**Hand-over after the customer visit: twin-arm wafer transfer robot**

The customer builds front-end modules that move 300 mm wafers from carriers to process tools. They need a twin-arm transfer robot that swaps a finished wafer for a fresh one without setting either down. Every station opens toward the robot's axis.

**Work**
- Both hands serve all 25 carrier slots, 10 mm apart: 260 mm of common vertical travel.
- Each arm carries 3 kg: hand, blade and wafer.
- Wafer centres reach 550 mm from the robot's axis. On the customer's blades the centre lies 200 mm ahead of the mount's front edge.
- Speeds: 200 mm/s up and down, 240°/s turning over 300°, 1,000 mm/s in and out.
- Repeatability ±0.2 mm at the wafer.

**Room**
- Body within 250 x 250 mm; 900 mm high when lowered; 600 mm across the folded arms; 35 kg.

**Interfaces**
- Perforated floor, four M6 threads on a 190 mm square.
- Blade shanks 50.8 x 2 mm, four M2.5 screws on 35 x 26 mm, vacuum port in the middle of the pattern.
- 24 V DC from a 20 A supply, at most 260 W.
- Vacuum of −60 kPa on two 4 mm tubes.
- 25-way D-sub to the host, and two separate stop loops.

**Surroundings and safety**
- ISO class 4 air, flowing down through the floor. Nothing may blow up toward the wafers.
- Blades earthed.
- On a stop or power failure the arms must not sink and no wafer may be let go. The vacuum line stays up.

**Business**
- 200 a year. Works cost at most €6,500.
- We have our own machine shop, sheet-metal and welding bays and a clean assembly room. Foundries, moulders, extruders, platers, board assemblers and drive-component dealers supply the rest.

# The design

**What the wafer swap demands**

The two hands must pass each other on one radial line, each with a wafer. The heaviest static case is both arms stretched the same way, each load centred at its blade mount: 2 x 29.4 N x 0.4 m = 24 N m, about 30 N m with the links. The lift carries an estimated 22 kg of carriage, head and arms plus 6 kg of payload, or 275 N.

**Two shoulders side by side**

Stacking both arms on one axis would put the second above the first's link and forearm, which take 90 mm. The lowered height would grow from 778 to about 868 mm, and one arm's shaft would have to run inside the other's. I set the shoulders 66 mm either side of the column instead. The links are rounded to R64 there, so 4 mm stays between them.

Both arms then lie at one height, so the upper hand needs a C-shaped bracket that reaches over the lower wafer. Its post stands 167 mm from the hand line and a wafer needs 150. The blades lie 10 mm apart, one carrier pitch. That leaves only about 2.5 mm between the blade clamps as they pass.

**One motor per arm**

Separate shoulder and elbow motors would let a hand leave the radial line. Every station faces the axis, so that freedom earns nothing and costs two more motors, gearboxes and drives. Belts couple the joints instead. A 100-tooth pulley held still on the head drives 50 teeth at the elbow, and 30 teeth held on the link drive 60 at the wrist. The hand moves straight and keeps its heading.

With shoulders swinging ±75° and the shorter hand ending 113 mm ahead of its wrist, a 550 mm reach needs links of at least 123 mm. A folded width of 600 mm allows 193. I take 152. The upper wafer centre then reaches 2 x 152 x sin 75° + 113 + 200 = 607 mm, and the elbows span 518 mm.

**Forces in the arm**

Reaching 215°/s in a third of a second moves the hand at 3.4 m/s², so 3 kg asks 10 N. At a shoulder that is 10 x 0.304 = 3.0 N m, about 4 with the links. The drive gives 3.5 N m rated and 7 peak: a 42 mm closed-loop stepper, a 30:1 strain wave gearbox and a 60:36 belt stage. Acceleration therefore uses peak torque. At 7 N m the 15 mm belt pulls 244 N and may bear 300. At the elbow, the hand's 10 N on at most 218 mm gives no more than about 90 N in a 9 mm belt good for 180. Pushing at 7 N m against an obstacle near full stretch would pull 270 N, so the controller must cap the torque there.

Each shoulder shaft runs in two 35 x 47 x 7 angular contact bearings 96 mm apart. Elbows and wrists have preloaded pairs of the same bearing.

**Turning the head**

The head with folded arms has an estimated 0.36 kg m². Reaching 270°/s in a third of a second takes 5 N m. A 57 mm stepper, a 5:1 planetary gearbox and a 4:1 belt give 9 N m rated. The 15 N m peak would pull 314 N in a belt good for 300, so the controller caps it at 14, which pulls 293 N.

One 70 x 100 x 13 crossed roller bearing takes the tilting moment. A spaced pair of ball bearings would add height under the arms. Gearbox backlash of 1 arcmin becomes 0.25 at the head, or 0.04 mm at the wafer.

If power fails, the head coasts with 4 J into a urethane pad. I estimate 3.3 kN there, acting 11 mm from the blade's root: 36 N m on the wedge's 140 mm³ is about 260 MPa. That is too near the yield of 6061, so stop post and dog are 7075.

**Lifting inside a 220 mm column**

A 16 x 10 ball screw needs 275 x 0.010 / (2π x 0.9) = 0.49 N m; the motor gives about 0.7 at 1,500 rpm, which is 250 mm/s. The motor stands beside the screw and drives it by a 1:1 belt, because in line with the screw it would add its own length to the column. Its 1.5 N m brake holds the head.

Two size 15 rails guide four blocks. Block centres are only 57 mm apart, since every millimetre more adds to the column. The price is leverage: 0.01 mm of give in the guides moves a wafer by 0.1 mm.

**Keeping air moving down**

The sleeve slides over a fixed cover with a 2.5 mm gap. A bellows would pump air and shed particles near the arms. Sinking at 250 mm/s, the sleeve displaces 9 l/s. Two fans rated 18 l/s together draw air in through the gap and blow it out through the flange. The drilled flange throttles them, so the flow must be measured.

**Lines across the joints**

A cable chain serves the lift. Slip rings and a rotary union for the turn would cost more and wear, and 340° does not need them. Trunk, tubes and earth lead cross as preformed coils in the spindle's 50 mm bore. Ball-bearing rotary fittings carry vacuum through elbow and wrist, and coiled jumpers earth each arm joint.

Either stop loop drops the brake. The vacuum valves are open at rest, so wafers stay gripped.

**Made from stock, 200 at a time**

Cast links would need patterns or dies and still have every bearing seat machined. At 400 lower links and 400 forearms a year I mill them from 6061 billet, open from above over one axis and from below over the other, with pocket corners sized for the cutter. Frame and carriage are sawn from extrusions, so milling is left to seats, ends and openings. The column's fixed covers are laser-cut 5052, rolled. The sleeve is drawn tube, its top turned after its lugs are welded in.

The toothed pieces we make, elbow and wrist shafts among them, are 7075, turned and then milled. Turn spindle and shoulder shafts are stainless 303, with both bearing seats of a shoulder shaft turned in one chucking. Motors, gearboxes, screw, rails, bearings, belts, sensors, valves and fittings are bought.

**Building and reaching it again**

The lift drive is built on the bench and dowelled to the flange. Frame, carriage, boards, turn unit and deck follow, then covers, sleeve, arms and hands. For service the sleeve is unscrewed and let down onto the top ring. The lift then raises the head out of it with the arms in place.

**Check against the brief**

- Common travel: met, 290 mm for 260 (300 less the 10 between hands).
- Payload: met by the drives, 3 kg each; shoulders accelerate above rated torque, so their heating must be worked out. Sag at the wafer is to be tested.
- Reach: met, 607 mm upper and 625 mm lower for 550.
- Speeds: lift and turn met by calculation, 250 mm/s for 200 and 270°/s over 340° for 240 over 300. In and out missed from folded arms: full shoulder speed comes 36° on, where 1,140 x cos 36° = 920 mm/s for 1,000. It must come in a quarter of a second, which gives 1,020 and asks about 5.3 N m.
- Repeatability: to be tested.
- Body 220 mm square for 250, height 778 mm for 900, width 518 mm for 600: met.
- Mass: about 30 kg, at most 32 by estimate; to be weighed.
- Floor, vacuum and host interfaces: met, four 7 mm holes on a 190 mm square, two 4 mm unions, a 25-way D-sub each for host and stop loops.
- Blade mounts: sizes met (51 mm slot, screws on 35 x 26 mm), but the lower blade takes its vacuum from below and the upper one from above. The customer must confirm that his blades allow both.
- Power: not shown. 10.6 A x 24 V = 254 W of 260 rests on estimated currents, so the controller must limit the total.
- Cleanliness: to be tested.
- Earthing: every joint is bridged; resistance to be tested.
- Stop and power failure: missed, since a broken lift belt lets the arms sink. With the belt whole, the brake holds 1.5 N m against about 0.4, and the valves stay open. To be tested.
- Cost: not costed; it must be, against the €6,500, before release. Four steppers instead of six motors, and stock instead of castings, serve it.

One weak spot I don't accept: the lift brake acts through the belt, so a broken belt lets the head sink, onto the hands of anyone working under it. Before any robot is released, the brake must move from the motor to the ball screw itself, and a sensor there must drop it when the screw turns without the motor. Room for both has still to be found: the present brake is 55 mm across and 32 long, and with the lift down the screw has 8 mm free under its nut and 7 over its bracket. The brief leaves 122 mm of height; how column and carriage grow into it has to be worked out. The model still has the brake on the motor and lacks that sensor.

Weak spots still open: turn and arms have no brake, so their run-on after a stop must be worked out. The sleeve's gap is its only seal, which the cleanliness test must prove. The lift belt is changed from under the flange, if the customer can give access there; he is still to be asked.

design.py (build123d, millimetres) builds the pieces and their assembly, and ends with product, the parts list, where each made piece names the folder of its shop programs. Its other words: bodies: what moves as one, the first standing still; joins: how the copies of a body hold; joints: a tree, each at 0 in the pose drawn; stops: copies that meet at the end of a range; couples: gears, screws, belts and cables; cables: drawn only; order: each copy with the way it comes from, and how far; show: about six seconds of the product at work; stands: false if it is held, hung or bolted down; mounted: what a wall, door or bench holds; yearly: how many are made in a year; spec: the ratings, loads, sizes and flows of such a product; turn: leaves its place by turning; drives: what moves each axis; tools: tool points with their payload; tolerances: datums, sizes and fits that matter, by piece. Part 1 of 5:

FILE: design.py
"""Twin-arm wafer transfer robot: a column lifts and turns a head with two belt-linked folding arms."""

import functools
import math
from typing import NamedTuple

from build123d import *


# ---------------------------------------------------------------- pose and travel
HEAD_TURN = 5                      # the head, from the connector panel's normal
REACH = (3.5, -2.5)                # right and left lower link, forward of the folded position
HAND_SWING = (-35, 9)              # lower and upper wrist block, off the radial line
STROKE, TURN_RANGE, SHOULDER_RANGE = 300, 170, 75

# ---------------------------------------------------------------- general
FIT, EDGE = 0.04, 0.5              # play of a pilot, off the shaft; lead-in and edge chamfer
PRESS, LIGHT_PRESS = 0.02, 0.01    # interference of a pressed pin or bearing ring; of a small bearing's ring
NIP, SHIM = 0.2, 0.5               # left open so that a clamp bears on its ring or blade; a shim's middle size
CORNER = 6.5                       # inside corners that a 12 mm cutter leaves
PITCH = {2.5: 0.45, 3: 0.5, 4: 0.7, 5: 0.8, 8: 1.25}
CLEARANCE = {2.5: 2.9, 3: 3.4, 4: 4.5, 5: 5.5}        # ISO 273 medium
COUNTERBORE = {3: 6, 4: 8, 5: 9.5}
SINK, POINT = 2.24, 140            # ISO 10642 head, in diameters; drill point

# ---------------------------------------------------------------- base and covers
FLANGE, FLANGE_T, FLANGE_CORNER = 220, 10, 12
BOLT_SQUARE, BOLT_D, JACK_STEP, LEVEL_AT = 190, 7, 10, (100, 75)
COVER_D, COVER_T, COVER_TOP, SEAM = 210, 1.5, 445, 0.4        # the top, inside the sleeve
RING_R, RING_IN, RING_TOP, LEDGE_TOP, LEDGE_Y = 103.4, 98, 25, 18, -79
FRONT_ARC, WINDOW_TOP = 30, 81     # half angle of the front cover; its lower edge
FOOT_SCREW_Z, EAR_SCREW_Z = 20.5, 86
EAR_ANGLES, FOOT_ANGLES, TOP_ANGLES = (-115, -65), (-50, 50, 82), (-50, 15, 82)      # front cover; right cover, the left is its mirror
BOND_ANGLE, BOND_Z = 22, (47, 69)                             # two screws in the right cover: the lower holds its earth strap, the upper is left for the host's
TOP_RING_Z, TOP_RING_LAP, TOP_RING_IN = 415, 11, 98.5         # the covers end below the raised sleeve and come off sideways
LUG, LUG_T, LUG_ANGLES = (56, 46), 8, (34, 47)
HATCH, HATCH_T, HATCH_SCREWS, HATCH_WINDOW = (27.5, -20.5, 93), 2, (22.5, (-8, 64)), 34      # under the lift belt
SLEEVE_D, SLEEVE_T, SLEEVE_Z = 220, 2.5, 128
REGISTER_D, REGISTER_PLAY = 216.5, 0.1                        # cut in the sleeve's top end after welding, for the head cover's pilot
PANEL_W, PANEL_Y, PANEL_T, PANEL_TOP = 104, -89, 8, 91
POWER_AT, POWER_D, POWER_HOLES = (-37, 37), 21, 21.4           # circular plastic socket, shell size 11
DSUB_AT, DSUB_HOLES = ((9, 46), (9, 66)), 47                   # D-sub, 25 ways: the host's; the stop loops', under the cover's edge
DSUB_REAR, DSUB_CUT = (41.3, 10.7, 4), (42.4, 12, 2.2)         # rear shell of MIL-DTL-24308 size 3, within 0.25; its cut-out and corner radius
UNION_AT = ((43, 54), (43, 32))
FAN_AT, FAN, FAN_HOLES, FAN_T, EARTH_AT = (50, -36), 40, 32, 28, (-12, -58)

# ---------------------------------------------------------------- lift
FRAME_X, FRAME_Y, FRAME_BACK, FRAME_WALL, FRAME_TOP = 67, 24, 70, 10, 429
RIB_W, RIB_H, NOTCH_X, NOTCH_H = 3, 1.5, 38, 28
RAIL_X, RAIL_W, RAIL_H, RAIL_Z, RAIL_L, RAIL_PITCH = 46, 15, 12.5, 11, 418, 60    # size 15 profile rail
BLOCK_W, BLOCK_L, BLOCK_HOLES, BLOCK_Z, BLOCK_POCKET = 34, 56.8, 26, (43, 100), 3
CARRIAGE_Z, CARRIAGE_X, CARRIAGE_T, HAT_IN, HAT_OUT, HAT_Y = 20, 65, 10, 23, 28, -46
HAT_NOTCH, NUT_SEAT = (16, 66), (22, 91)
SCREW_Y, SCREW_D, LEAD, SCREW_Z = -2, 16, 10, 13                                  # ball screw 16 x 10
NUT_Z, NUT_D, NUT_L, NUT_FLANGE, NUT_CIRCLE, NUT_BLOCK = 62, 28, 47, 10, 38, (21.5, 21, 30)
MOTOR_Y, BIG_MOTOR, BIG_HOLES, BIG_PILOT, SLOT_PLAY = 64, 57, 47.14, 38.1, 2      # NEMA 23 face
DRIVE_NOSE, DRIVE_X, DRIVE_FRONT, DRIVE_STEP, DRIVE_REAR, DRIVE_R = 21, 37, -30, 18, 27, 97.3
DRIVE_H, DRIVE_TOP, TUNNEL_H, TUNNEL_X = 26, 40, 18, (17, 28.5)
FOOT_BEARING, FOOT_LIP, SCREW_CAP_T = (12, 28, 8), 24, 4                          # 7001
TOP_BEARING, BRACKET_H, BRACKET_R, BRACKET_X, BRACKET_SEAT = (8, 16, 5), 11, 12, 19, 8     # 688
LIFT_BELT_Z, OVERTRAVEL, BUFFER_AT = 15.5, 3, ((36, -6), (56, -6))                # the buffers can give 4 before metal meets
CARRIER_T, CARRIER_Y, CARRIER_Z = 3, (-66, 68), (53, 428)
LEFT_CARRIER_Y, LEFT_CARRIER_Z, CARRIER_SCREWS = (-40, 68), (80, 408), (62, (86, 180, 290, 400))
TUBE_WAY, CHAIN_WAY = (-40, 76), (-47, 350, 410)                                  # notches in the right carrier's front edge
PASSAGE_Y, PASSAGE_Z, PASSAGE_D, PASSAGE_SLOT = 58, (102, 122, 154), 12, 6        # open to the rear: the leads go in with their plugs on
CHAIN_R, CHAIN_LOOP_Z, CHAIN_END_Z = 45, 160, (315, 290)                          # cable chain: its bend, its fixed and its moving end
CHAIN_END, CHAIN_ROOM, CHAIN_WALL, CHAIN_SCREWS = (20, 14, 30), 16, 3, (5, 22)
CHAIN_PLATE_T, CHAIN_PLATE_H, CHAIN_PLATE_SCREWS, BRIDGE_T = 10, 20, 14, 6
TUBE_LANES, CLIP_Z = (-54, -61), (170, 290)                                       # the supply tubes rise on the right carrier
FLAG_Z, FLAG_X, FLAG_W, FLAG_T, FLAG_SCREWS = 112, (4, 61), 12, 1, (9, 21)
SENSOR_HOLES, SENSOR_BASE, SENSOR_TRIP = 20, 3, 7.5                                # the flag trips them halfway to the buffers

# ---------------------------------------------------------------- boards
BOARD_T, STANDOFF, STANDOFF_D, BOARD_MARGIN = 1.6, 8, 4.2, 4
AXIS_BOARD, POWER_BOARD, CONTROL_BOARD = (70, 80), (70, 110), (70, 100)
AXIS_BOARD_Z, POWER_BOARD_Z, CONTROL_BOARD_Z = (102, 280), 150, 315
HEAD_BOARD_X, HEAD_BOARD_Z, HEAD_CARRIER_Y = 46, 579, -29
HEAD_CARRIER, HEAD_CARRIER_WAY, HEAD_FOOT, HEAD_FOOT_SCREWS, BEND_R = (164, 82), (10, -34), (40, 38), (20, 29), 3
# JST plugs: the family, the middle of the row of pins, and the edge of the board that the plug faces
AXIS_PLUGS = {"trunk in": ("VH", 0, -25, 270), "trunk out": ("VH", 0, 25, 90), "motor": ("VH", 20, 0, 0), "encoder": ("XH", 20, 30.5, 90), "output": ("XH", 25.5, 18, 0),
              "sensor 1": ("XH", -25.5, 2, 180), "sensor 2": ("XH", -25.5, 22, 180), "release": ("XH", -25.5, -12, 180)}
HEAD_PLUGS = {name: AXIS_PLUGS[name] for name in ("motor", "encoder", "output")} | {"trunk in": ("VH", 0, -28, 270), "trunk out": ("VH", 0, 28, 90), "sensor 1": ("XH", 25.5, -18, 0)}
POWER_PLUGS = {"supply": ("VH", 18.5, -40, 270), "trunk": ("VH", -12, -40, 270), "link": ("XH", 10, 45.5, 90), "resistor": ("VH", -20, 40, 90), "stop": ("XH", 25.5, 35, 0),
               "fan 1": ("XH", 25.5, 10, 0), "fan 2": ("XH", 25.5, 20, 0)}
CONTROL_PLUGS = {"link": ("XH", 10, -40.5, 270), "host": ("XH", 25.5, -24, 0)}
SIDE_ENTRY, TOP_ENTRY = {"VH": (19, 4.5), "XH": (12, 3.5)}, {"VH": 16.5, "XH": 9.8}      # where the lead leaves a mated plug: out from the pins, and up from the board
RESISTOR_AT, RESISTOR_HOLES, RESISTOR_FOOT, RESISTOR_L = (-28, 240), (18.3, 19.8), 3, 51      # aluminium-housed, 25 W

# ---------------------------------------------------------------- belts: 3GT
BELT_PITCH, BELT_T, PITCH_LINE = 3, 1.1, 0.38
BELT_W, WIDE_BELT_W = 9, 15        # they bear 180 and 300 N; the wide ones drive the turn and the shoulders
GROOVE_D, GROOVE_DEPTH, TIP_R = 1.75, 1.14, 0.35      # the 3GT groove
BELT_PLAY, RIM_T, RIM_H = 1.5, 1, 2
LIFT_TEETH, TURN_TEETH, DRIVE_TEETH = 30, (100, 25), (60, 36)
LINK_TEETH, FOREARM_TEETH = (100, 50), (30, 60)
SHAFT_D, KEY_W, KEY_TOP, KEY_L = 10, 3, 6.2, 12      # motor shafts and the ball screw's end, with DIN 6885 keys
TURN_GEAR, ARM_GEAR = 5, 30

# ---------------------------------------------------------------- turn
PLATFORM_Z, PLATFORM_T, PLATFORM_REAR, PLATFORM_LOBE, PLATFORM_R = 436, 10, 38.5, 42, 97.5
MOTOR_PLATE_T, MOTOR_PLATE_SCREWS, PULLEY_WAY = 4, (33.5, (44, 84)), 32
TURN_BEARING, TURN_SHOULDER = (70, 100, 13), (80, 92)          # crossed roller bearing 7013
HOUSING_D, HOUSING_H, HOUSING_ROOM, WINDOW_X, WINDOW_H = 140, 35, 101, 34, 19
HOUSING_CIRCLE, HOUSING_ANGLES, HOUSING_DOWELS = 63.5, (-150, -90, -30, 30, 150), (-120, 15)
TURN_RING_D, TURN_RING_T, TURN_RING_CIRCLE = 116, 4, 54
SPINDLE_BORE, SPINDLE_CIRCLE, SPINDLE_FLANGE, SPINDLE_PILOT = 50, 30, 8, 3
SPINDLE_DISH, PULLEY_SINK, TABLE_SINK, PLATFORM_WAY = 71, 5.5, 3, 54      # recesses for the heads of the spindle's screws; the hole under it
TURN_BELT_Z = 448
TABLE_Z, TABLE_D, TABLE_W, TABLE_T, TABLE_RECESS, TABLE_TONGUE, PULLEY_WELL = 487, 200, 108, 10, 2, 58, 40
TUBE_GROOVE, TUBE_GROOVE_X, TUBE_GROOVE_R = (4, 5.2), 44, 12
STOP_FOOT, STOP_STEP, STOP_H, DOG_H = (72, 22, 6), (8, 13), 34, 27
STOP_BLADE, STOP_PAD, STOP_SCREWS, STOP_DOWELS = (80, 97), (7, 19), (88, 15), (77, 12)
STOP_OVERRUN, TURN_FLAG_R, TURN_FLAG, TURN_SENSOR_ANGLE = 0.6, 84, (3, 7), 22
LEAD_CLIP_ANGLES, LEAD_CLIP_Z, LEAD_CLIP_T, LEAD_AXIS = (202, 181, 160), 459, 1.2, 3.5      # the turn motor's leads are clipped to the housing, below the dog's sweep
LEAD_Z = {"motor": 446.5, "encoder": 451}

# ---------------------------------------------------------------- lines, twist coil and earth points
TRUNK_D, MOTOR_LEAD, ENCODER_LEAD, SMALL_LEAD, SENSOR_LEAD, TUBE_D, EARTH_LEAD, JUMPER = 6, 5, 4, 3, 2.5, 4, 2, 1.2
COIL_CLAMP, COIL_CAP_T, COIL_CLAMP_Y, COIL_POST_L = (42, 10, 8), 5, 21, 50
COIL_CLAMP_SCREWS, COIL_CAP_SCREWS = (17, 5.5), 12.5
COIL_GROOVES = ((6.5, 5.6), (0.5, 3.7), (-3.5, 1.8), (-7.5, 3.7))      # place and size, for trunk, tube, earth lead and tube: each is a little tight
OUTER_COIL, INNER_COIL, COIL_LEAD_IN = (19.5, 9), (13, 7), 110         # radius and whole turns; degrees in which a line passes from its clamp into the coil
TERMINAL_D, TERMINAL_T, TERMINAL_L, BARREL_D = 5.5, 0.8, 10, 2.4       # ring terminal M3
SHOULDER_COIL, ELBOW_COIL, WRIST_COIL = 20, 15.5, 12.5                 # radii of the earth jumpers
# each earth point's screw, and the way its terminal points
STRAP_EARTH, FLANGE_EARTH, DECK_EARTH = ((87, 12), 90), ((72, 24), 90), ((0, 88), -90)
PULLEY_EARTH, LINK_EARTH, POST_EARTH = ((-TERMINAL_L, -SHOULDER_COIL), 0), ((74, -SHOULDER_COIL), 180), ((0, -9.6), 0)
ELBOW_EARTH, WRIST_EARTH, SHAFT_EARTH = ((58, -29), 180), ((68, -29), 0), ((-TERMINAL_L, WRIST_COIL), 0)

# ---------------------------------------------------------------- head
HEAD_TOP, HEAD_T, HEAD_RIM, HEAD_BEVEL = 630, 8, 2.5, 1.5
SHOULDER_X = 66
CAP_AT, CAP_D, CAP_T, CAP_CIRCLE, PORT_D = (-14, -77), 43, 3, 16, 24
GAUGE_HOLE, INDEX_ANGLE, INDEX_MARK = (9.5, -47), 144, (2.5, 8, 1.5)                              # for the homing gauge: a hole in the head, a notch in each link
PILLAR_AT, SLEEVE_LUG_AT = (59, 69), (69, 69)                                                     # the pairs of screws near the rim
PILLAR, SLEEVE_LUG_W, SLEEVE_LUG_T, DECK_NOTCH, REST_LUG_Z = (8, 13), 9, 7.5, 12, 490
DECK_Z, DECK_T, DECK_R, SPACER_AT, SPACER_D, SPACER_SEAT = 518, 10, 103.2, (80, 42), 16, 1.5
ARM_MOTOR_AT, SMALL_MOTOR, SMALL_HOLES, SMALL_PILOT = (28, 56.5), 42, 31, 22                      # NEMA 17 face
VACUUM_AT, VACUUM_UNIT, VACUUM_INLET, VACUUM_SCREWS = (22, -85.5), (42, 16, 50), -15, 17
DRIVE_BELT_Z, MOTOR_WAY = 500.5, (11, 2)

# ---------------------------------------------------------------- arm joints
ARM_BEARING, INNER_SHOULDER, OUTER_SHOULDER = (35, 47, 7), 39, 43        # 71807
PILOT, SHAFT_BORE, SHAFT_CIRCLE = 34, 20, 13.75
CARTRIDGE_D, CARTRIDGE_Z, CARTRIDGE_FLANGE, CARTRIDGE_CIRCLE = 56, (519, 624), (72, 6), 32
SHOULDER_SHAFT_Z, HUB_D, HUB_T, HUB_CIRCLE, HOME_Z = 517, 55, 10.5, 22.5, 560
POST_BEARING, POST_BORE, POST_FLANGE, POST_CIRCLE = (17, 26, 5), (8.5, 10), (32, 6.5), 12.5     # 6803
POST_FLAT, POST_WINDOW, TRIM_HOLE = 2, (7, 8.5), 4.2
POST_CLAMP, POST_CLAMP_SCREWS, POST_CLAMP_GAP = (38, 14), 13, 0.3
PIN_R, PIN_D, PIN_GROOVE = 38, 8, 4
ELBOW_POST_D, ELBOW_POST_BORE, ELBOW_POST_CIRCLE, ELBOW_POST_SEAT, TUBE_SLOT = 19, 7, 6.5, 1.5, (5, 14)
SWIVEL_HEX, SWIVEL_BODY, SWIVEL_THREAD, SWIVEL_WELL = (10, 7), (9.5, 15), 3, (12, 18)      # rotary push-in fitting, M5 to 4 mm tube; its room in the elbow post
HOLDER_W, HOLDER_ARM, HOLDER_LEG, HOLDER_FOOT, HOLDER_SCREWS, HOLDER_ANGLE, HOLDER_DUCT = 10, (-6, 24, 33), (22, 30), (58, 4), (44, 53), -9, (3, 29)
BELT_Z, PULLEY_WEB, PULLEY_DISH, WRIST_DISH = 12, 5, 82, (41, 7)
IDLER_BEARING, IDLER_BOSS, IDLER_BASE, IDLER_PINS = (17, 26, 10), (22, 2), (19.5, 3.5), (2.5, (-3.5, 4.2), 4)
LINK_IDLER, FOREARM_IDLER, IDLER_THROW = (70, 28.5), (70, 18.5), 5      # the throw stretches a nominal belt by 2.7; its tolerance and tension ask 1.0
COLLAR_D, WRIST_HUB_H, PILOT_RECESS, PRELOAD_GAP = 42, 14, (2.5, 3.5), 0.8      # the shafts end short by more than two rings' widths stray
LABYRINTH = (50, 2, 0.4)           # recess of the bearing cap: diameter, floor, gap to the flange that runs in it
SET_SCREW_Z, SET_ANGLES, VEE_R, VEE_DRAW, VEE_ROOT = 734, (-42, 10), 19, 0.4, 0.3      # the cone points bear on the groove's upper flank and draw the hand down
HEADING_PIN_R, HEADING_SLOT, HUB_TRIM_HOLE = 16, (3, 2.5), 5
TUBE_CHANNEL, LID_DOWEL_X, CLIP_X = (100, 10, 1.5), 128, 114

# ---------------------------------------------------------------- links
LINK, SHOULDER_R, ELBOW_R = 152, 64, 41
LINK_Z, LINK_H, LID_T, BASE_LID_T = 635, 40, 3, 5
FOREARM_Z, FOREARM_H, FOREARM_LID, NECK_R, NECK_H, NECK_BEVEL = 682, 35, 7.5, 40.5, 7, 1.4
TOP_LID_END, BOTTOM_LID_START, LID_SCREW_X, LID_SCREW_EDGE, LID_CORNER = 107, 78, 95, 3.7, 7
BEARING_CAP_D, BEARING_CAP_T, BEARING_CAP_CIRCLE = 78, 3, 35.5
WALL, FLOOR, CEILING, TOP_ROOM_END, BOTTOM_ROOM_START, BOSS_R = 4, 6, 24, 101, 84, 4.5

# ---------------------------------------------------------------- hands: x across, -y forward, origin on the wrist axis
SEAT_W, BLADE_W, BLADE_T, BLADE_Z, BLADE_PITCH = 58, 51, 2, 750, 10      # for a 50.8 blade shank; 10 is a carrier's pitch
SEAT_L, BLADE_CLAMP_T, UPPER_CLAMP_T, BLADE_SCREWS, BLADE_SCREW_EDGE = 39, 2.5, 3, (35, 26), 7
LOWER_BOSS_R, LOWER_Z, LOWER_PLATE_Z, SKIN_T, LOWER_END, LOWER_KNEE = 37, 730, 741, 2.5, -131, -74
UPPER_BOSS_R, FOOT_Z, FOOT_T, UPPER_BOSS_H, UPPER_END = 35, 729, 13, 16, -113
SKIN_SCREW_ANGLES, SEAT_VENT = (-46, 123), (2, -68, 736.5)
POST_X, POST_Y, POST_SCREWS, JIG_HOLE = (-117, -101), (-46, -2), (-37, -11), (-94, -40)
TOP_ARM_T, TOP_ARM_BACK = 9, ((95, -62), (63, -28), (-101, 3), (-110, 2))
DUCT_W, DUCT_H, DUCT_COVER_W, DUCT_COVER_T, ARM_COVER_T, DUCT_D = 3, 2, 10, 0.5, 2, 3
PORT_SEAL = (4, 1.5)               # O-ring: bore, cord
UPPER_DUCT_KNEE, LOWER_DUCT_END, LOWER_DUCT_Z = (48, -52), -86, 745.5

# ---------------------------------------------------------------- sizes that follow
COVER_R = COVER_D / 2
FRAME_L, CARRIAGE_L = FRAME_TOP - FLANGE_T, PLATFORM_Z - CARRIAGE_Z
PLATFORM_TOP, TABLE_TOP, DECK_TOP = PLATFORM_Z + PLATFORM_T, TABLE_Z + TABLE_T, DECK_Z + DECK_T
TURN_BEARING_Z = PLATFORM_TOP + HOUSING_H - TURN_BEARING[2]
HEAD_Z = HEAD_TOP - HEAD_T
PILLAR_L = HEAD_Z - DECK_TOP
NUT_BLOCK_Z, BRACKET_Z = NUT_Z + NUT_FLANGE, FRAME_TOP - BRACKET_H
CHAIN_Y, CHAIN_PLATE_Z = HAT_Y - CHAIN_PLATE_T, [z + CHAIN_END[2] - CHAIN_PLATE_H for z in CHAIN_END_Z]
ELBOW_BEARING_Z = LINK_H - 2 * ARM_BEARING[2]
NECK_TOP = FOREARM_H + NECK_H
WRIST_BEARING_Z = NECK_TOP - 2 * ARM_BEARING[2]
TOOTH_W, WIDE_TOOTH_W = BELT_W + BELT_PLAY, WIDE_BELT_W + BELT_PLAY
TOOTH_Z = BELT_Z - 1               # lower end of the pulleys that have their rim on top
RIM_Z = BELT_Z - 0.5 - RIM_T       # lower end of those that have it below
HUB_TOP = FOREARM_Z + NECK_TOP + WRIST_HUB_H
LOWER_TOP = BLADE_Z + BLADE_T + BLADE_CLAMP_T
TOP_ARM_Z = BLADE_Z + BLADE_PITCH + BLADE_T
LAND_H = BLADE_T - NIP             # the clamps rest on the lands only while no blade is fitted
POST_H = TOP_ARM_Z - FOOT_Z - FOOT_T
POST_AT = (sum(POST_X) / 2, sum(POST_Y) / 2)
DOWN, UP = (0, 0, -1), (0, 0, 1)
ORIGIN = [(0, 0)]


# ================================================================ patterns
def polar(r, angle, centre=(0, 0)):
    return centre[0] + r * math.cos(math.radians(angle)), centre[1] + r * math.sin(math.radians(angle))


def ring(r, count, start=0, centre=(0, 0)):
    return [polar(r, start + k * 360 / count, centre) for k in range(count)]


def grid(w, h, centre=(0, 0)):
    return [(centre[0] + i * w / 2, centre[1] + j * h / 2) for i in (1, -1) for j in (1, -1)]


def paired(*points):
    """Each point on the right, then each on the left."""
    return [(side * x, y) for side in (1, -1) for x, y in points]


def tangent(point, r, side):
    """Where a line from the point touches the circle about the origin."""
    return polar(r, math.degrees(math.atan2(point[1], point[0]) + side * math.acos(r / math.hypot(*point))))


def tip_d(teeth):
    return round(teeth * BELT_PITCH / math.pi - 2 * PITCH_LINE, 2)


def rim_d(teeth):
    return round(tip_d(teeth) + 2 * RIM_H)


# ================================================================ holes
class Bore(NamedTuple):
    kind: str
    d: float
    at: tuple
    way: tuple
    depth: float
    through: bool = True
    sink: float = 0
    pitch: float = 0

    @property
    def drill_d(self):
        if self.kind == "tapped":
            return round(self.d - self.pitch, 2 if self.d < 3 else 1)
        return CLEARANCE[self.d] if self.kind in ("clear", "counterbored", "countersunk") else self.d

    @property
    def drill_depth(self):
        return self.depth + (0 if self.through else {"tapped": 3 * self.pitch, "reamed": 1}.get(self.kind, 0))

    def section(self):
        """Radius and depth, from the mouth inward."""
        r, end = self.drill_d / 2, self.drill_depth + 0.5 * self.through
        mouth = {"tapped": [(self.d / 2, 0), (self.d / 2, end)] if self.through else [(self.d / 2, 0), (self.d / 2, self.depth), (r, self.depth), (r, end)],
                 "counterbored": [(COUNTERBORE.get(self.d, 0) / 2, 0), (COUNTERBORE.get(self.d, 0) / 2, self.sink), (r, self.sink), (r, end)],
                 "countersunk": [(SINK * self.d / 2, 0), (r, SINK * self.d / 2 - r), (r, end)],
                 **dict.fromkeys(("seat", "eased"), [(r + EDGE, 0), (r, EDGE), (r, end)])}.get(self.kind, [(r, 0), (r, end)])
        point = 0 if self.through or self.kind in ("seat", "flat") else r / math.tan(math.radians(POINT / 2))
        return [(0, 0), *mouth, (0, end + point)]


def down(z, points):
    return [((x, y, z), DOWN) for x, y in points]


def up(z, points):
    return [((x, y, z), UP) for x, y in points]


def across(y, way, points):
    """Mouths in a face square to y, given as (x, z)."""
    return [((x, y, z), (0, way, 0)) for x, z in points]


def sideways(x, points):
    """Mouths in the face at x, given as (y, z), that lead toward the middle."""
    return [((x, y, z), (-math.copysign(1, x), 0, 0)) for y, z in points]


def inward(r, z, angles):
    return [((*polar(r, a), z), (*polar(-1, a), 0)) for a in angles]


def bores(kind, d, mouths, depth, through=True, sink=0, pitch=None):
    return [Bore(kind, d, at, way, depth, through, sink, (pitch or PITCH[d]) if kind == "tapped" else 0) for at, way in mouths]


def blind(kind, d, mouths, depth):
    return bores(kind, d, mouths, depth, through=False)


def drill(holes):
    cutters = [Plane(h.at, z_dir=h.way) * Solid.revolve(Face(Wire.make_polygon([(r, 0, t) for r, t in h.section()])), 360, Axis.Z) for h in holes]
    add(cutters, mode=Mode.SUBTRACT)


# ================================================================ features
def layer(sketch, z0, z1, mode=Mode.ADD):
    extrude(Pos(0, 0, z0) * sketch, amount=z1 - z0, dir=UP, mode=mode)


def remove(sketch, z0, z1):
    layer(sketch, z0, z1, Mode.SUBTRACT)


def discs(d, points=ORIGIN):
    with BuildSketch(mode=Mode.PRIVATE) as sketch:
        with Locations(*points):
            Circle(d / 2)
    return sketch.sketch


def panel(x0, x1, y0, y1, r=0):
    with BuildSketch(mode=Mode.PRIVATE) as sketch:
        with Locations(((x0 + x1) / 2, (y0 + y1) / 2)):
            RectangleRounded(x1 - x0, y1 - y0, r) if r else Rectangle(x1 - x0, y1 - y0)
    return sketch.sketch


def figure(points):
    turn = sum(a[0] * b[1] - a[1] * b[0] for a, b in zip(points, [*points[1:], points[0]]))
    with BuildSketch(mode=Mode.PRIVATE) as sketch:
        Polygon(*(points if turn > 0 else points[::-1]), align=None)
    return sketch.sketch


def slots(points, w, play, angle):
    with BuildSketch(mode=Mode.PRIVATE) as sketch:
        with Locations(*points):
            SlotCenterToCenter(play, w, rotation=angle)
    return sketch.sketch


def track(points, w):
    """A band of even width along the points, round at its ends and bends."""
    with BuildSketch(mode=Mode.PRIVATE) as sketch:
        for a, b in zip(points, points[1:]):
            SlotCenterPoint(((a[0] + b[0]) / 2, (a[1] + b[1]) / 2), b, w)
    return sketch.sketch


def arc_slot(r, w, start, sweep, centre=(0, 0)):
    with BuildSketch(mode=Mode.PRIVATE) as sketch:
        SlotArc(Edge.make_three_point_arc(*(polar(r, start + k * sweep / 2, centre) for k in range(3))), w)
    return sketch.sketch


def rounded(sketch, r, where):
    """The sketch with its sharp corners rounded, where(x, y) choosing among them."""
    face = sketch.faces()[0]
    def sharp(v):
        ways = [e.tangent_at(0 if (e @ 0 - Vector(v)).length < 1e-4 else 1) for e in face.edges() if min((e @ t - Vector(v)).length for t in (0, 1)) < 1e-4]
        return len(ways) == 2 and abs(ways[0].dot(ways[1])) < 0.9999
    return Sketch([face.fillet_2d(r, [v for v in face.vertices() if sharp(v) and where(v.X, v.Y)])])


def profile(outside, inside=()):
    """Half section of a turned piece from its steps (diameter, z at which it ends); every outer corner is chamfered."""
    stairs = lambda steps: [(d / 2, z) for (d, z1), z0 in zip(steps, [0, *(s[1] for s in steps)]) for z in (z0, z1)]
    corners, points = stairs(outside) + stairs(inside or [(0, outside[-1][1])])[::-1], []
    for before, here, after in zip(corners[-1:] + corners, corners, corners[1:] + corners[:1]):
        a, b = Vector(before) - Vector(here), Vector(after) - Vector(here)
        c = min(EDGE, math.floor(4 * min(a.length, b.length)) / 10)
        broken = here[0] > 0 and a.cross(b).Z < 0 and c >= 0.2
        points += [tuple(Vector(here) + v.normalized() * c)[:2] for v in (a, b)] if broken else [here]
    return points


def turned(section, mode=Mode.ADD):
    revolve(Plane.XZ * figure(section), Axis.Z, mode=mode)


def groove_r(teeth):
    return tip_d(teeth) / 2 - GROOVE_DEPTH + GROOVE_D / 2


def tip_angle(teeth):
    """From the middle of a groove to the centre of the tip's radius beside it."""
    a, b, c = groove_r(teeth), tip_d(teeth) / 2 - TIP_R, GROOVE_D / 2 + TIP_R
    return math.degrees(math.acos((a * a + b * b - c * c) / (2 * a * b)))


def cut_teeth(teeth, z0, width):
    """Takes a blank of the rim's diameter down to the toothed outline: round grooves between rounded tips."""
    r, angle, pitch = tip_d(teeth) / 2, tip_angle(teeth), 360 / teeth
    groove, corner, tip = Vector(groove_r(teeth), 0), Vector(polar(r - TIP_R, angle)), Vector(polar(r, angle))
    flank = corner + (groove - corner).normalized() * TIP_R
    shoulder = corner + (flank + tip - 2 * corner).normalized() * TIP_R
    other = lambda p: Vector(p.X, -p.Y)
    tooth = [(other(tip), other(shoulder), other(flank)), (other(flank), (r - GROOVE_DEPTH, 0), flank), (flank, shoulder, tip), (tip, polar(r, pitch / 2), polar(r, pitch - angle))]
    outline = Wire([Edge.make_three_point_arc(*(Vector(p).rotate(Axis.Z, k * pitch) for p in arc)) for k in range(teeth) for arc in tooth])
    remove(Face(Wire.make_circle(rim_d(teeth) / 2 + 1), [outline]), z0, z0 + width)


def break_edges(part, *heights):
    """Chamfers the outer edge of the faces at these heights."""
    faces = [f for f in part.faces().filter_by(Axis.Z) if any(abs(f.center().Z - z) < 1e-4 for z in heights)]
    chamfer([e for f in faces for e in f.outer_wire().edges()], 0.3)


def plate(sketch, t, holes=()):
    with BuildPart() as part:
        layer(sketch, 0, t)
        if holes:
            drill(holes)
    return part.part


def lathe_piece(section, holes=(), teeth=None):
    with BuildPart() as part:
        turned(section)
        if teeth:
            cut_teeth(*teeth)
        if holes:
            drill(holes)
    return part.part


# ================================================================ base
FRAME_FEET, FRAME_DOWELS = paired((48, 29), (62, 45), (62, 63)), paired((61, 30))
DRIVE_FEET, PANEL_FEET = paired((14, -25.5), (32.7, 42), (32.7, 78)), paired((14, PANEL_Y + PANEL_T / 2))
DRIVE_DOWELS, BUFFERS, FANS = paired((32.7, 60)), paired(*BUFFER_AT), paired(FAN_AT)
SCREW_AT, MOTOR_AT = (0, SCREW_Y), (0, MOTOR_Y)
MOTOR_POINTS, HATCH_POINTS = grid(BIG_HOLES, BIG_HOLES, MOTOR_AT), paired(*((HATCH_SCREWS[0], y) for y in HATCH_SCREWS[1]))
mirrored = lambda angles: [180 - a for a in angles]
LEVELS = [polar(math.hypot(*LEVEL_AT), way * math.degrees(math.atan2(LEVEL_AT[1], LEVEL_AT[0])) + a) for a in (0, 180) for way in (1, -1)]
FRAME_SCREWS = bores("counterbored", 5, up(0, FRAME_FEET), FLANGE_T, sink=5.5)
DRIVE_SCREWS = bores("counterbored", 4, up(0, DRIVE_FEET), FLANGE_T, sink=4.5)
PANEL_SCREWS = bores("counterbored", 4, up(0, PANEL_FEET), LEDGE_TOP, sink=10)
FLANGE_HOLES = [*bores("plain", BOLT_D, down(FLANGE_T, grid(BOLT_SQUARE, BOLT_SQUARE)), FLANGE_T),
                *bores("tapped", 5, down(FLANGE_T, grid(BOLT_SQUARE - 2 * JACK_STEP, BOLT_SQUARE) + grid(BOLT_SQUARE, BOLT_SQUARE - 2 * JACK_STEP)), FLANGE_T),
                *bores("tapped", 8, down(FLANGE_T, LEVELS), FLANGE_T),
                *bores("tapped", 4, down(FLANGE_T, [*BUFFERS, EARTH_AT]), FLANGE_T), *bores("tapped", 3, down(FLANGE_T, [STRAP_EARTH[0], FLANGE_EARTH[0]]), FLANGE_T),
                *bores("tapped", 3, down(FLANGE_T, [p for at in FANS for p in grid(FAN_HOLES, FAN_HOLES, at)]), FLANGE_T),
                *bores("plain", 10, down(FLANGE_T, [p for at in FANS for p in (at, *ring(12.5, 6, 0, at))]), FLANGE_T),      # the fans blow through the module's floor
                *bores("plain", 6, up(HATCH_T, MOTOR_POINTS), FLANGE_T - HATCH_T),                       # for a key to the lift motor's screws
                *bores("tapped", 3, up(HATCH_T, HATCH_POINTS), FLANGE_T - HATCH_T),
                *bores("reamed", 4 - PRESS, down(FLANGE_T, FRAME_DOWELS + DRIVE_DOWELS), FLANGE_T),
                *bores("tapped", 3, inward(RING_R, FOOT_SCREW_Z, [*FOOT_ANGLES, *mirrored(FOOT_ANGLES)]), RING_R - RING_IN + 0.5),
                *FRAME_SCREWS, *DRIVE_SCREWS, *PANEL_SCREWS]


def make_base_flange():
    with BuildPart() as part:
        with BuildSketch() as square:
            Rectangle(FLANGE, FLANGE)
            chamfer(square.vertices(), FLANGE_CORNER)
        extrude(amount=FLANGE_T)
        break_edges(part, 0, FLANGE_T)
        layer(discs(2 * RING_R), FLANGE_T, RING_TOP)
        remove(rounded(discs(2 * RING_IN) & panel(-FLANGE, FLANGE, LEDGE_Y, FLANGE), 12, lambda x, y: y < 0), FLANGE_T, RING_TOP)
        remove(panel(-PANEL_W / 2 - 0.5, PANEL_W / 2 + 0.5, -FLANGE, 0), LEDGE_TOP, RING_TOP)
        remove(panel(-HATCH[0], *HATCH, CORNER), 0, HATCH_T)
        remove(track([SCREW_AT, MOTOR_AT], HATCH_WINDOW), 0, FLANGE_T)
        for x in (RAIL_X, -RAIL_X):                                        # room for the guide blocks while the buffers give
            remove(panel(x - BLOCK_W / 2 - 2, x + BLOCK_W / 2 + 2, -1, FRAME_Y - 2, 3.2), FLANGE_T - BLOCK_POCKET, FLANGE_T)
        drill(FLANGE_HOLES)
    return part.part


HATCH_HOLES = bores("countersunk", 3, up(0, HATCH_POINTS), HATCH_T)


def make_belt_hatch():
    x, front, rear = HATCH
    return plate(panel(SEAM - x, x - SEAM, front + SEAM, rear - SEAM, CORNER), HATCH_T, HATCH_HOLES)


on_panel = lambda points: across(PANEL_Y, 1, [(x, z - LEDGE_TOP) for x, z in points])
POWER_SCREWS, JACK_SCREWS = grid(POWER_HOLES, POWER_HOLES, POWER_AT), [(x + side * DSUB_HOLES / 2, z) for x, z in DSUB_AT for side in (1, -1)]
PANEL_HOLES = [*bores("tapped", 3, on_panel(POWER_SCREWS + JACK_SCREWS), PANEL_T), *bores("tapped", 8, on_panel(UNION_AT), PANEL_T, pitch=1),
               *blind("tapped", 4, up(0, PANEL_FEET), 10), *blind("tapped", 3, inward(RING_R, EAR_SCREW_Z - LEDGE_TOP, EAR_ANGLES), 7)]


def make_connector_panel():
    with BuildPart() as part:
        layer(panel(-PANEL_W / 2, PANEL_W / 2, PANEL_Y, PANEL_Y + PANEL_T), 0, PANEL_TOP - LEDGE_TOP)
        layer(discs(2 * RING_R) & panel(-PANEL_W / 2, PANEL_W / 2, -FLANGE, PANEL_Y), WINDOW_TOP - LEDGE_TOP, PANEL_TOP - LEDGE_TOP)      # a lip shuts the gap behind the front cover
        with BuildSketch(Plane.XZ.offset(-PANEL_Y)):
            with Locations((POWER_AT[0], POWER_AT[1] - LEDGE_TOP)):
                Circle(POWER_D / 2)
            with Locations(*((x, z - LEDGE_TOP) for x, z in DSUB_AT)):
                RectangleRounded(*DSUB_CUT)
        extrude(amount=-PANEL_T, mode=Mode.SUBTRACT)
        drill(PANEL_HOLES)
    return part.part


TOP_SCREW_Z, SHELL_TOP, SEAM_ANGLE = TOP_RING_Z + TOP_RING_LAP / 2, TOP_RING_Z + TOP_RING_LAP - SEAM, math.degrees(SEAM / COVER_R)
RIGHT_SPAN, FRONT_SPAN = (FRONT_ARC - 90, 90 - SEAM_ANGLE / 2), (SEAM_ANGLE - 90 - FRONT_ARC, FRONT_ARC - 90 - SEAM_ANGLE)
LEFT_SPAN = tuple(mirrored(RIGHT_SPAN[::-1]))


def cover_holes(z0, foot_z, foot_angles, top_angles):
    """Button heads below; the sleeve passes over the upper screws, so these have extra-low heads."""
    return [bores("clear", 3, inward(COVER_R, z - z0, angles), COVER_T) for z, angles in ((foot_z, foot_angles), (TOP_SCREW_Z, top_angles))]


BOND_HOLES = [hole for z in BOND_Z for hole in bores("clear", 3, inward(COVER_R, z - FLANGE_T, [BOND_ANGLE]), COVER_T)]
RIGHT_COVER_HOLES = [*cover_holes(FLANGE_T, FOOT_SCREW_Z, FOOT_ANGLES, TOP_ANGLES), BOND_HOLES]
LEFT_COVER_HOLES = cover_holes(FLANGE_T, FOOT_SCREW_Z, mirrored(FOOT_ANGLES), mirrored(TOP_ANGLES))
FRONT_COVER_HOLES = cover_holes(WINDOW_TOP, EAR_SCREW_Z, EAR_ANGLES, EAR_ANGLES)


def rolled_shell(span, height, holes):
    with BuildPart() as part:
        revolve(Plane.XZ.rotated((0, 0, span[0])) * panel(COVER_R - COVER_T, COVER_R, 0, height), Axis.Z, span[1] - span[0])
        drill(sum(holes, []))
    return part.part


def make_right_cover():
    return rolled_shell(RIGHT_SPAN, SHELL_TOP - FLANGE_T, RIGHT_COVER_HOLES)


def make_left_cover():
    return rolled_shell(LEFT_SPAN, SHELL_TOP - FLANGE_T, LEFT_COVER_HOLES)


def make_front_cover():
    return rolled_shell(FRONT_SPAN, SHELL_TOP - WINDOW_TOP, FRONT_COVER_HOLES)


TOP_RING_H = COVER_TOP - TOP_RING_Z
TOP_RING = profile([(2 * RING_R, TOP_RING_LAP), (COVER_D, TOP_RING_H)], [(2 * TOP_RING_IN, TOP_RING_H)])
RING_SCREWS = bores("countersunk", 3, inward(COVER_R, FRAME_TOP + LUG_T / 2 - TOP_RING_Z, [*LUG_ANGLES, *mirrored(LUG_ANGLES)]), COVER_R - TOP_RING_IN)
TOP_RING_HOLES = [*RING_SCREWS, *bores("tapped", 3, inward(RING_R, TOP_RING_LAP / 2, [*TOP_ANGLES, *mirrored(TOP_ANGLES), *EAR_ANGLES]), RING_R - TOP_RING_IN)]


def make_top_ring():
    return lathe_piece(TOP_RING, TOP_RING_HOLES)


LUG_POINTS = paired((62, 51), (62, 60))
LUG_SCREWS = bores("clear", 4, down(LUG_T, LUG_POINTS[:2]), LUG_T)
RING_LUG_HOLES = [*LUG_SCREWS, *blind("tapped", 3, inward(TOP_RING_IN, LUG_T / 2, LUG_ANGLES), 6.5)]


def make_ring_lug():
    return plate(rounded(discs(2 * TOP_RING_IN) & panel(LUG[0], FLANGE, LUG[1], FLANGE), 1.5, lambda x, y: True), LUG_T, RING_LUG_HOLES)


# ================================================================ lift
def symmetric(half):
    return [*half, *((-x, y) for x, y in half[::-1])]


def frame_section(front):
    """The extruded channel, with its web's face at this y."""
    return symmetric([(FRAME_X, front), (FRAME_X, FRAME_BACK), (FRAME_X - FRAME_WALL, FRAME_BACK), (FRAME_X - FRAME_WALL, FRAME_Y + FRAME_WALL + 2), (FRAME_X - FRAME_WALL - 2, FRAME_Y + FRAME_WALL)])


RAIL_HOLES = [RAIL_L / 2 + RAIL_PITCH * k for k in range(-3, 4)]
BRACKET_POINTS, RESISTOR_POINTS = paired((11, BRACKET_H / 2)), grid(*RESISTOR_HOLES, RESISTOR_AT)[::3]
BRACKET_SCREWS = bores("counterbored", 5, across(FRAME_Y + FRAME_WALL, -1, [(x, z + FRAME_L - BRACKET_H) for x, z in BRACKET_POINTS]), FRAME_WALL, sink=5.2)
FRAME_HOLES = [*bores("tapped", 4, across(FRAME_Y, 1, paired(*((RAIL_X, RAIL_Z - FLANGE_T + z) for z in RAIL_HOLES))), FRAME_WALL), *BRACKET_SCREWS,
               *bores("reamed", 4, across(FRAME_Y + FRAME_WALL, -1, [(0, FRAME_L - BRACKET_H / 2)]), FRAME_WALL),
               *blind("tapped", 5, up(0, FRAME_FEET), 14), *blind("reamed", 4, up(0, FRAME_DOWELS), 9), *blind("tapped", 4, down(FRAME_L, LUG_POINTS), 10),
               *(hole for x in (FRAME_X, -FRAME_X) for hole in bores("tapped", 4, sideways(x, [(CARRIER_SCREWS[0], z - FLANGE_T) for z in CARRIER_SCREWS[1]]), FRAME_WALL)),
               *blind("plain", 4, sideways(-FRAME_X, [(-RESISTOR_POINTS[1][0], RESISTOR_POINTS[1][1] - FLANGE_T)]), 2),      # room for the tip of a resistor screw
               *bores("plain", PASSAGE_D, sideways(FRAME_X, [(PASSAGE_Y, z - FLANGE_T) for z in PASSAGE_Z]), FRAME_WALL)]


def make_frame():
    with BuildPart() as part:
        layer(figure(frame_section(FRAME_Y)), 0, FRAME_L)
        for x in (RAIL_X - RAIL_W / 2 - RIB_W, RAIL_W / 2 - RAIL_X):      # shoulders that align the rails
            layer(panel(x, x + RIB_W, FRAME_Y - RIB_H, FRAME_Y), NOTCH_H + 8, FRAME_L)
        with BuildSketch(Plane.XZ):                                       # the lift drive passes through
            RectangleRounded(2 * NOTCH_X, 2 * NOTCH_H + 8, CORNER)
        extrude(amount=-FRAME_Y - FRAME_WALL, mode=Mode.SUBTRACT)
        for z in PASSAGE_Z:
            remove(panel(FRAME_X - FRAME_WALL, FRAME_X, PASSAGE_Y, FRAME_BACK), z - FLANGE_T - PASSAGE_SLOT / 2, z - FLANGE_T + PASSAGE_SLOT / 2)
        drill(FRAME_HOLES)
    return part.part


def carriage_section(back):
    """The extruded hat section, with its feet's face at this y."""
    return symmetric([(HAT_OUT - 1, HAT_Y), (HAT_OUT, HAT_Y + 1), (HAT_OUT, -CARRIAGE_T), (CARRIAGE_X, -CARRIAGE_T), (CARRIAGE_X, back), (HAT_IN, back), (HAT_IN, HAT_Y + CARRIAGE_T + 1), (HAT_IN - 1, HAT_Y + CARRIAGE_T)])


NUT_BLOCK_POINTS = grid(24, 16, (0, NUT_BLOCK[2] / 2))
CARRIAGE_HEAD = paired((38, -CARRIAGE_T / 2), (58, -CARRIAGE_T / 2), (21, HAT_Y + CARRIAGE_T / 2))
CARRIAGE_DOWELS = paired((48, -CARRIAGE_T / 2))
BLOCK_SCREWS = bores("clear", 4, across(-CARRIAGE_T, 1, [p for x in (RAIL_X, -RAIL_X) for z in BLOCK_Z for p in grid(BLOCK_HOLES, BLOCK_HOLES, (x, z - CARRIAGE_Z))]), CARRIAGE_T)
NUT_BLOCK_SCREWS = bores("counterbored", 5, across(HAT_Y, 1, [(x, z + NUT_BLOCK_Z - CARRIAGE_Z) for x, z in NUT_BLOCK_POINTS]), CARRIAGE_T, sink=5.2)
CARRIAGE_HOLES = [*BLOCK_SCREWS, *NUT_BLOCK_SCREWS, *blind("tapped", 5, down(CARRIAGE_L, CARRIAGE_HEAD), 14), *blind("reamed", 4 - PRESS, down(CARRIAGE_L, CARRIAGE_DOWELS), 8),
                  *blind("tapped", 3, across(HAT_Y, 1, [(x, FLAG_Z - CARRIAGE_Z) for x in FLAG_SCREWS]), 7),
                  *bores("tapped", 4, across(HAT_Y, 1, paired((CHAIN_PLATE_SCREWS, CHAIN_PLATE_Z[1] + CHAIN_PLATE_H / 2 - CARRIAGE_Z))), CARRIAGE_T)]


def make_carriage():
    with BuildPart() as part:
        layer(figure(carriage_section(0)), 0, CARRIAGE_L)
        with BuildSketch(Plane.XZ.offset(-HAT_Y)):                        # way for the cables to the spindle
            with Locations((0, CARRIAGE_L)):
                RectangleRounded(2 * HAT_NOTCH[0], 2 * HAT_NOTCH[1], 8.5)
        extrude(amount=-CARRIAGE_T, mode=Mode.SUBTRACT)
        with BuildSketch(Plane.XZ.offset(-HAT_Y - CARRIAGE_T)):           # the nut's seat is milled with the feet
            RectangleRounded(2 * NUT_SEAT[0], 2 * NUT_SEAT[1], 8.5)
        extrude(amount=SHIM, mode=Mode.SUBTRACT)
        drill(CARRIAGE_HOLES)
    return part.part


SCREW_CAP_POINTS, SEAT_TOP = grid(32, 28, SCREW_AT), DRIVE_TOP - NIP
DRIVE_HOLES = [*blind("seat", FOOT_BEARING[1], down(SEAT_TOP, [SCREW_AT]), 2 * FOOT_BEARING[2] - NIP), *blind("tapped", 3, down(SEAT_TOP, SCREW_CAP_POINTS), 8),
               *blind("tapped", 4, up(0, DRIVE_FEET), 12), *blind("reamed", 4, up(0, DRIVE_DOWELS), 9),
               *bores("plain", 8, across(DRIVE_FRONT, 1, [(0, LIFT_BELT_Z + BELT_W / 2 - FLANGE_T)]), SCREW_Y - TUNNEL_X[0] - DRIVE_FRONT + 0.5)]


def make_lift_drive_block():
    nose = panel(-DRIVE_NOSE, DRIVE_NOSE, DRIVE_FRONT, MOTOR_Y, 3)
    table = panel(-DRIVE_X, DRIVE_X, DRIVE_REAR, FLANGE, 3) & discs(2 * DRIVE_R)
    with BuildPart() as part:
        layer(rounded(nose + table, CORNER, lambda x, y: y < MOTOR_Y), 0, DRIVE_H)
        layer(nose & panel(-FLANGE, FLANGE, -FLANGE, DRIVE_STEP), DRIVE_H, SEAT_TOP)
        remove(track([SCREW_AT, MOTOR_AT], 2 * TUNNEL_X[0]) + panel(-TUNNEL_X[1], TUNNEL_X[1], DRIVE_REAR + 5, FLANGE, CORNER), 0, TUNNEL_H)
        remove(slots([MOTOR_AT], BIG_PILOT + 0.4, SLOT_PLAY, 90) + slots(MOTOR_POINTS, CLEARANCE[4], SLOT_PLAY, 90), 0, DRIVE_H)
        remove(discs(FOOT_LIP, [SCREW_AT]), 0, DRIVE_TOP)
        drill(DRIVE_HOLES)
    return part.part


SCREW_CAP_HOLES = bores("countersunk", 3, down(SCREW_CAP_T, [(x, y - SCREW_Y) for x, y in SCREW_CAP_POINTS]), SCREW_CAP_T)

def make_screw_cap():
    return plate(panel(-DRIVE_NOSE, DRIVE_NOSE, SCREW_Y - DRIVE_STEP, DRIVE_STEP - SCREW_Y, 3) - discs(FOOT_LIP), SCREW_CAP_T, SCREW_CAP_HOLES)


BRACKET_HOLES = [*blind("seat", TOP_BEARING[1] - LIGHT_PRESS, up(0, ORIGIN), BRACKET_SEAT), *bores("plain", 13, up(BRACKET_SEAT, ORIGIN), BRACKET_H - BRACKET_SEAT),
                 *blind("tapped", 5, across(FRAME_Y - SCREW_Y, -1, BRACKET_POINTS), 13), *blind("reamed", 4 - PRESS, across(FRAME_Y - SCREW_Y, -1, [(0, BRACKET_H / 2)]), 7)]


def make_screw_bracket():
    back, knee = FRAME_Y - SCREW_Y, (BRACKET_X, 14)
    return plate(discs(2 * BRACKET_R) + figure(symmetric([tangent(knee, BRACKET_R, -1), knee, (BRACKET_X, back)])), BRACKET_H, BRACKET_HOLES)


NUT_POINTS = ring(NUT_CIRCLE / 2, 4, 45)
NUT_BLOCK_HOLES = [*blind("tapped", 5, up(0, NUT_POINTS), 13), *blind("tapped", 5, across(HAT_Y + CARRIAGE_T - SCREW_Y, 1, NUT_BLOCK_POINTS), 13),
                   *bores("seat", NUT_D, up(0, ORIGIN), NUT_BLOCK[2])]


def make_nut_housing():
    return plate(panel(-NUT_BLOCK[0], NUT_BLOCK[0], HAT_Y + CARRIAGE_T - SCREW_Y, NUT_BLOCK[1], 2), NUT_BLOCK[2], NUT_BLOCK_HOLES)


FLAG_HOLES = bores("clear", 3, down(FLAG_T, [(x, 0) for x in FLAG_SCREWS]), FLAG_T)


def make_lift_flag():
    return plate(panel(*FLAG_X, -FLAG_W / 2, FLAG_W / 2, 1.5), FLAG_T, FLAG_HOLES)


# ================================================================ board carriers and cable supports
def board_holes(size, centre=(0, 0)):
    return grid(size[0] - 2 * BOARD_MARGIN, size[1] - 2 * BOARD_MARGIN, centre)


SENSOR_Y, SENSOR_Z = HAT_Y - FLAG_T / 2, (FLAG_Z - SENSOR_TRIP, FLAG_Z + STROKE + SENSOR_TRIP)
RIGHT_STANDOFFS = [p for z in AXIS_BOARD_Z for p in board_holes(AXIS_BOARD, (0, z))]
LEFT_STANDOFFS = board_holes(POWER_BOARD, (0, POWER_BOARD_Z)) + board_holes(CONTROL_BOARD, (0, CONTROL_BOARD_Z))
HEAD_STANDOFFS = [p for x in (-HEAD_BOARD_X, HEAD_BOARD_X) for p in board_holes(AXIS_BOARD, (x, 0))]


def carrier_screws(side):
    return bores("clear", 4, down(CARRIER_T, [(side * CARRIER_SCREWS[0], z) for z in CARRIER_SCREWS[1]]), CARRIER_T)


BRIDGE_POINTS = [(CHAIN_Y + BRIDGE_T / 2, CHAIN_PLATE_H * k / 4) for k in (1, 3)]
BRIDGE_SCREWS = bores("countersunk", 3, down(CARRIER_T, [(y, z + CHAIN_PLATE_Z[0]) for y, z in BRIDGE_POINTS]), CARRIER_T)
standoff_holes = lambda points: bores("plain", STANDOFF_D, down(CARRIER_T, points), CARRIER_T)
RIGHT_CARRIER_HOLES = [*carrier_screws(1), *BRIDGE_SCREWS, *standoff_holes(RIGHT_STANDOFFS),
                       *bores("tapped", 3, down(CARRIER_T, [(SENSOR_Y + side * SENSOR_HOLES / 2, z) for z in SENSOR_Z for side in (1, -1)]), CARRIER_T)]
LEFT_CARRIER_HOLES = [*carrier_screws(-1), *standoff_holes(LEFT_STANDOFFS), *bores("tapped", 3, down(CARRIER_T, RESISTOR_POINTS), CARRIER_T)]
HEAD_FOOT_Y = DECK_TOP - HEAD_BOARD_Z
HEAD_CARRIER_MOUNTS = bores("clear", 4, across(HEAD_FOOT_Y + CARRIER_T, -1, paired(HEAD_FOOT_SCREWS)), CARRIER_T)
HEAD_CARRIER_HOLES = standoff_holes(HEAD_STANDOFFS)


def make_right_carrier():
    ways = [discs(PASSAGE_D, [(PASSAGE_Y, z) for z in PASSAGE_Z] + [(SENSOR_Y, z) for z in SENSOR_Z]), *(track([(PASSAGE_Y, z), (FLANGE, z)], PASSAGE_SLOT) for z in PASSAGE_Z),
            panel(-FLANGE, TUBE_WAY[0], 0, TUBE_WAY[1], 3), panel(-FLANGE, *CHAIN_WAY, 3)]
    return plate(panel(*CARRIER_Y, *CARRIER_Z, 3) - ways, CARRIER_T, RIGHT_CARRIER_HOLES)


def make_left_carrier():
    return plate(panel(-LEFT_CARRIER_Y[1], -LEFT_CARRIER_Y[0], *LEFT_CARRIER_Z, 3), CARRIER_T, LEFT_CARRIER_HOLES)


def head_carrier_outline(foot):
    """The upright, with a notch for the leads, and a tongue that runs down to this y."""
    (w, h), (way, floor) = HEAD_CARRIER, HEAD_CARRIER_WAY
    return panel(-w / 2, w / 2, -h / 2, h / 2, 3) + panel(-HEAD_FOOT[0], HEAD_FOOT[0], foot, 0) - panel(-way, way, floor, h, 3)


def make_head_carrier():
    """Its boards face the sleeve, so that their plugs and screws lie open when the sleeve is let down."""
    outer = BEND_R + CARRIER_T
    with BuildPart() as part:
        layer(head_carrier_outline(HEAD_FOOT_Y + outer), 0, CARRIER_T)
        with BuildSketch(Plane.YZ):
            add((discs(2 * outer, [(HEAD_FOOT_Y + outer, outer)]) - discs(2 * BEND_R, [(HEAD_FOOT_Y + outer, outer)])) & panel(HEAD_FOOT_Y, HEAD_FOOT_Y + outer, 0, outer))
            add(panel(HEAD_FOOT_Y, HEAD_FOOT_Y + CARRIER_T, outer, HEAD_FOOT[1]))
        extrude(amount=HEAD_FOOT[0], both=True)
        drill([*HEAD_CARRIER_MOUNTS, *HEAD_CARRIER_HOLES])
    return part.part


def chain_end_threads(x, t):
    return bores("tapped", 3, down(t, [(x + side * CHAIN_SCREWS[0], CHAIN_SCREWS[1] + CHAIN_PLATE_H - CHAIN_END[2]) for side in (1, -1)]), t)


BRIDGE_HOLES = [*chain_end_threads(CHAIN_R, BRIDGE_T), *blind("tapped", 3, sideways(FRAME_X, [(z, BRIDGE_T / 2) for _, z in BRIDGE_POINTS]), 7)]


def make_cable_bridge():
    """It holds the cable chain's fixed end in front of the lift flag."""
    return plate(panel(CHAIN_R - CHAIN_END[0] / 2 - 1, FRAME_X, 0, CHAIN_PLATE_H, 1), BRIDGE_T, BRIDGE_HOLES)
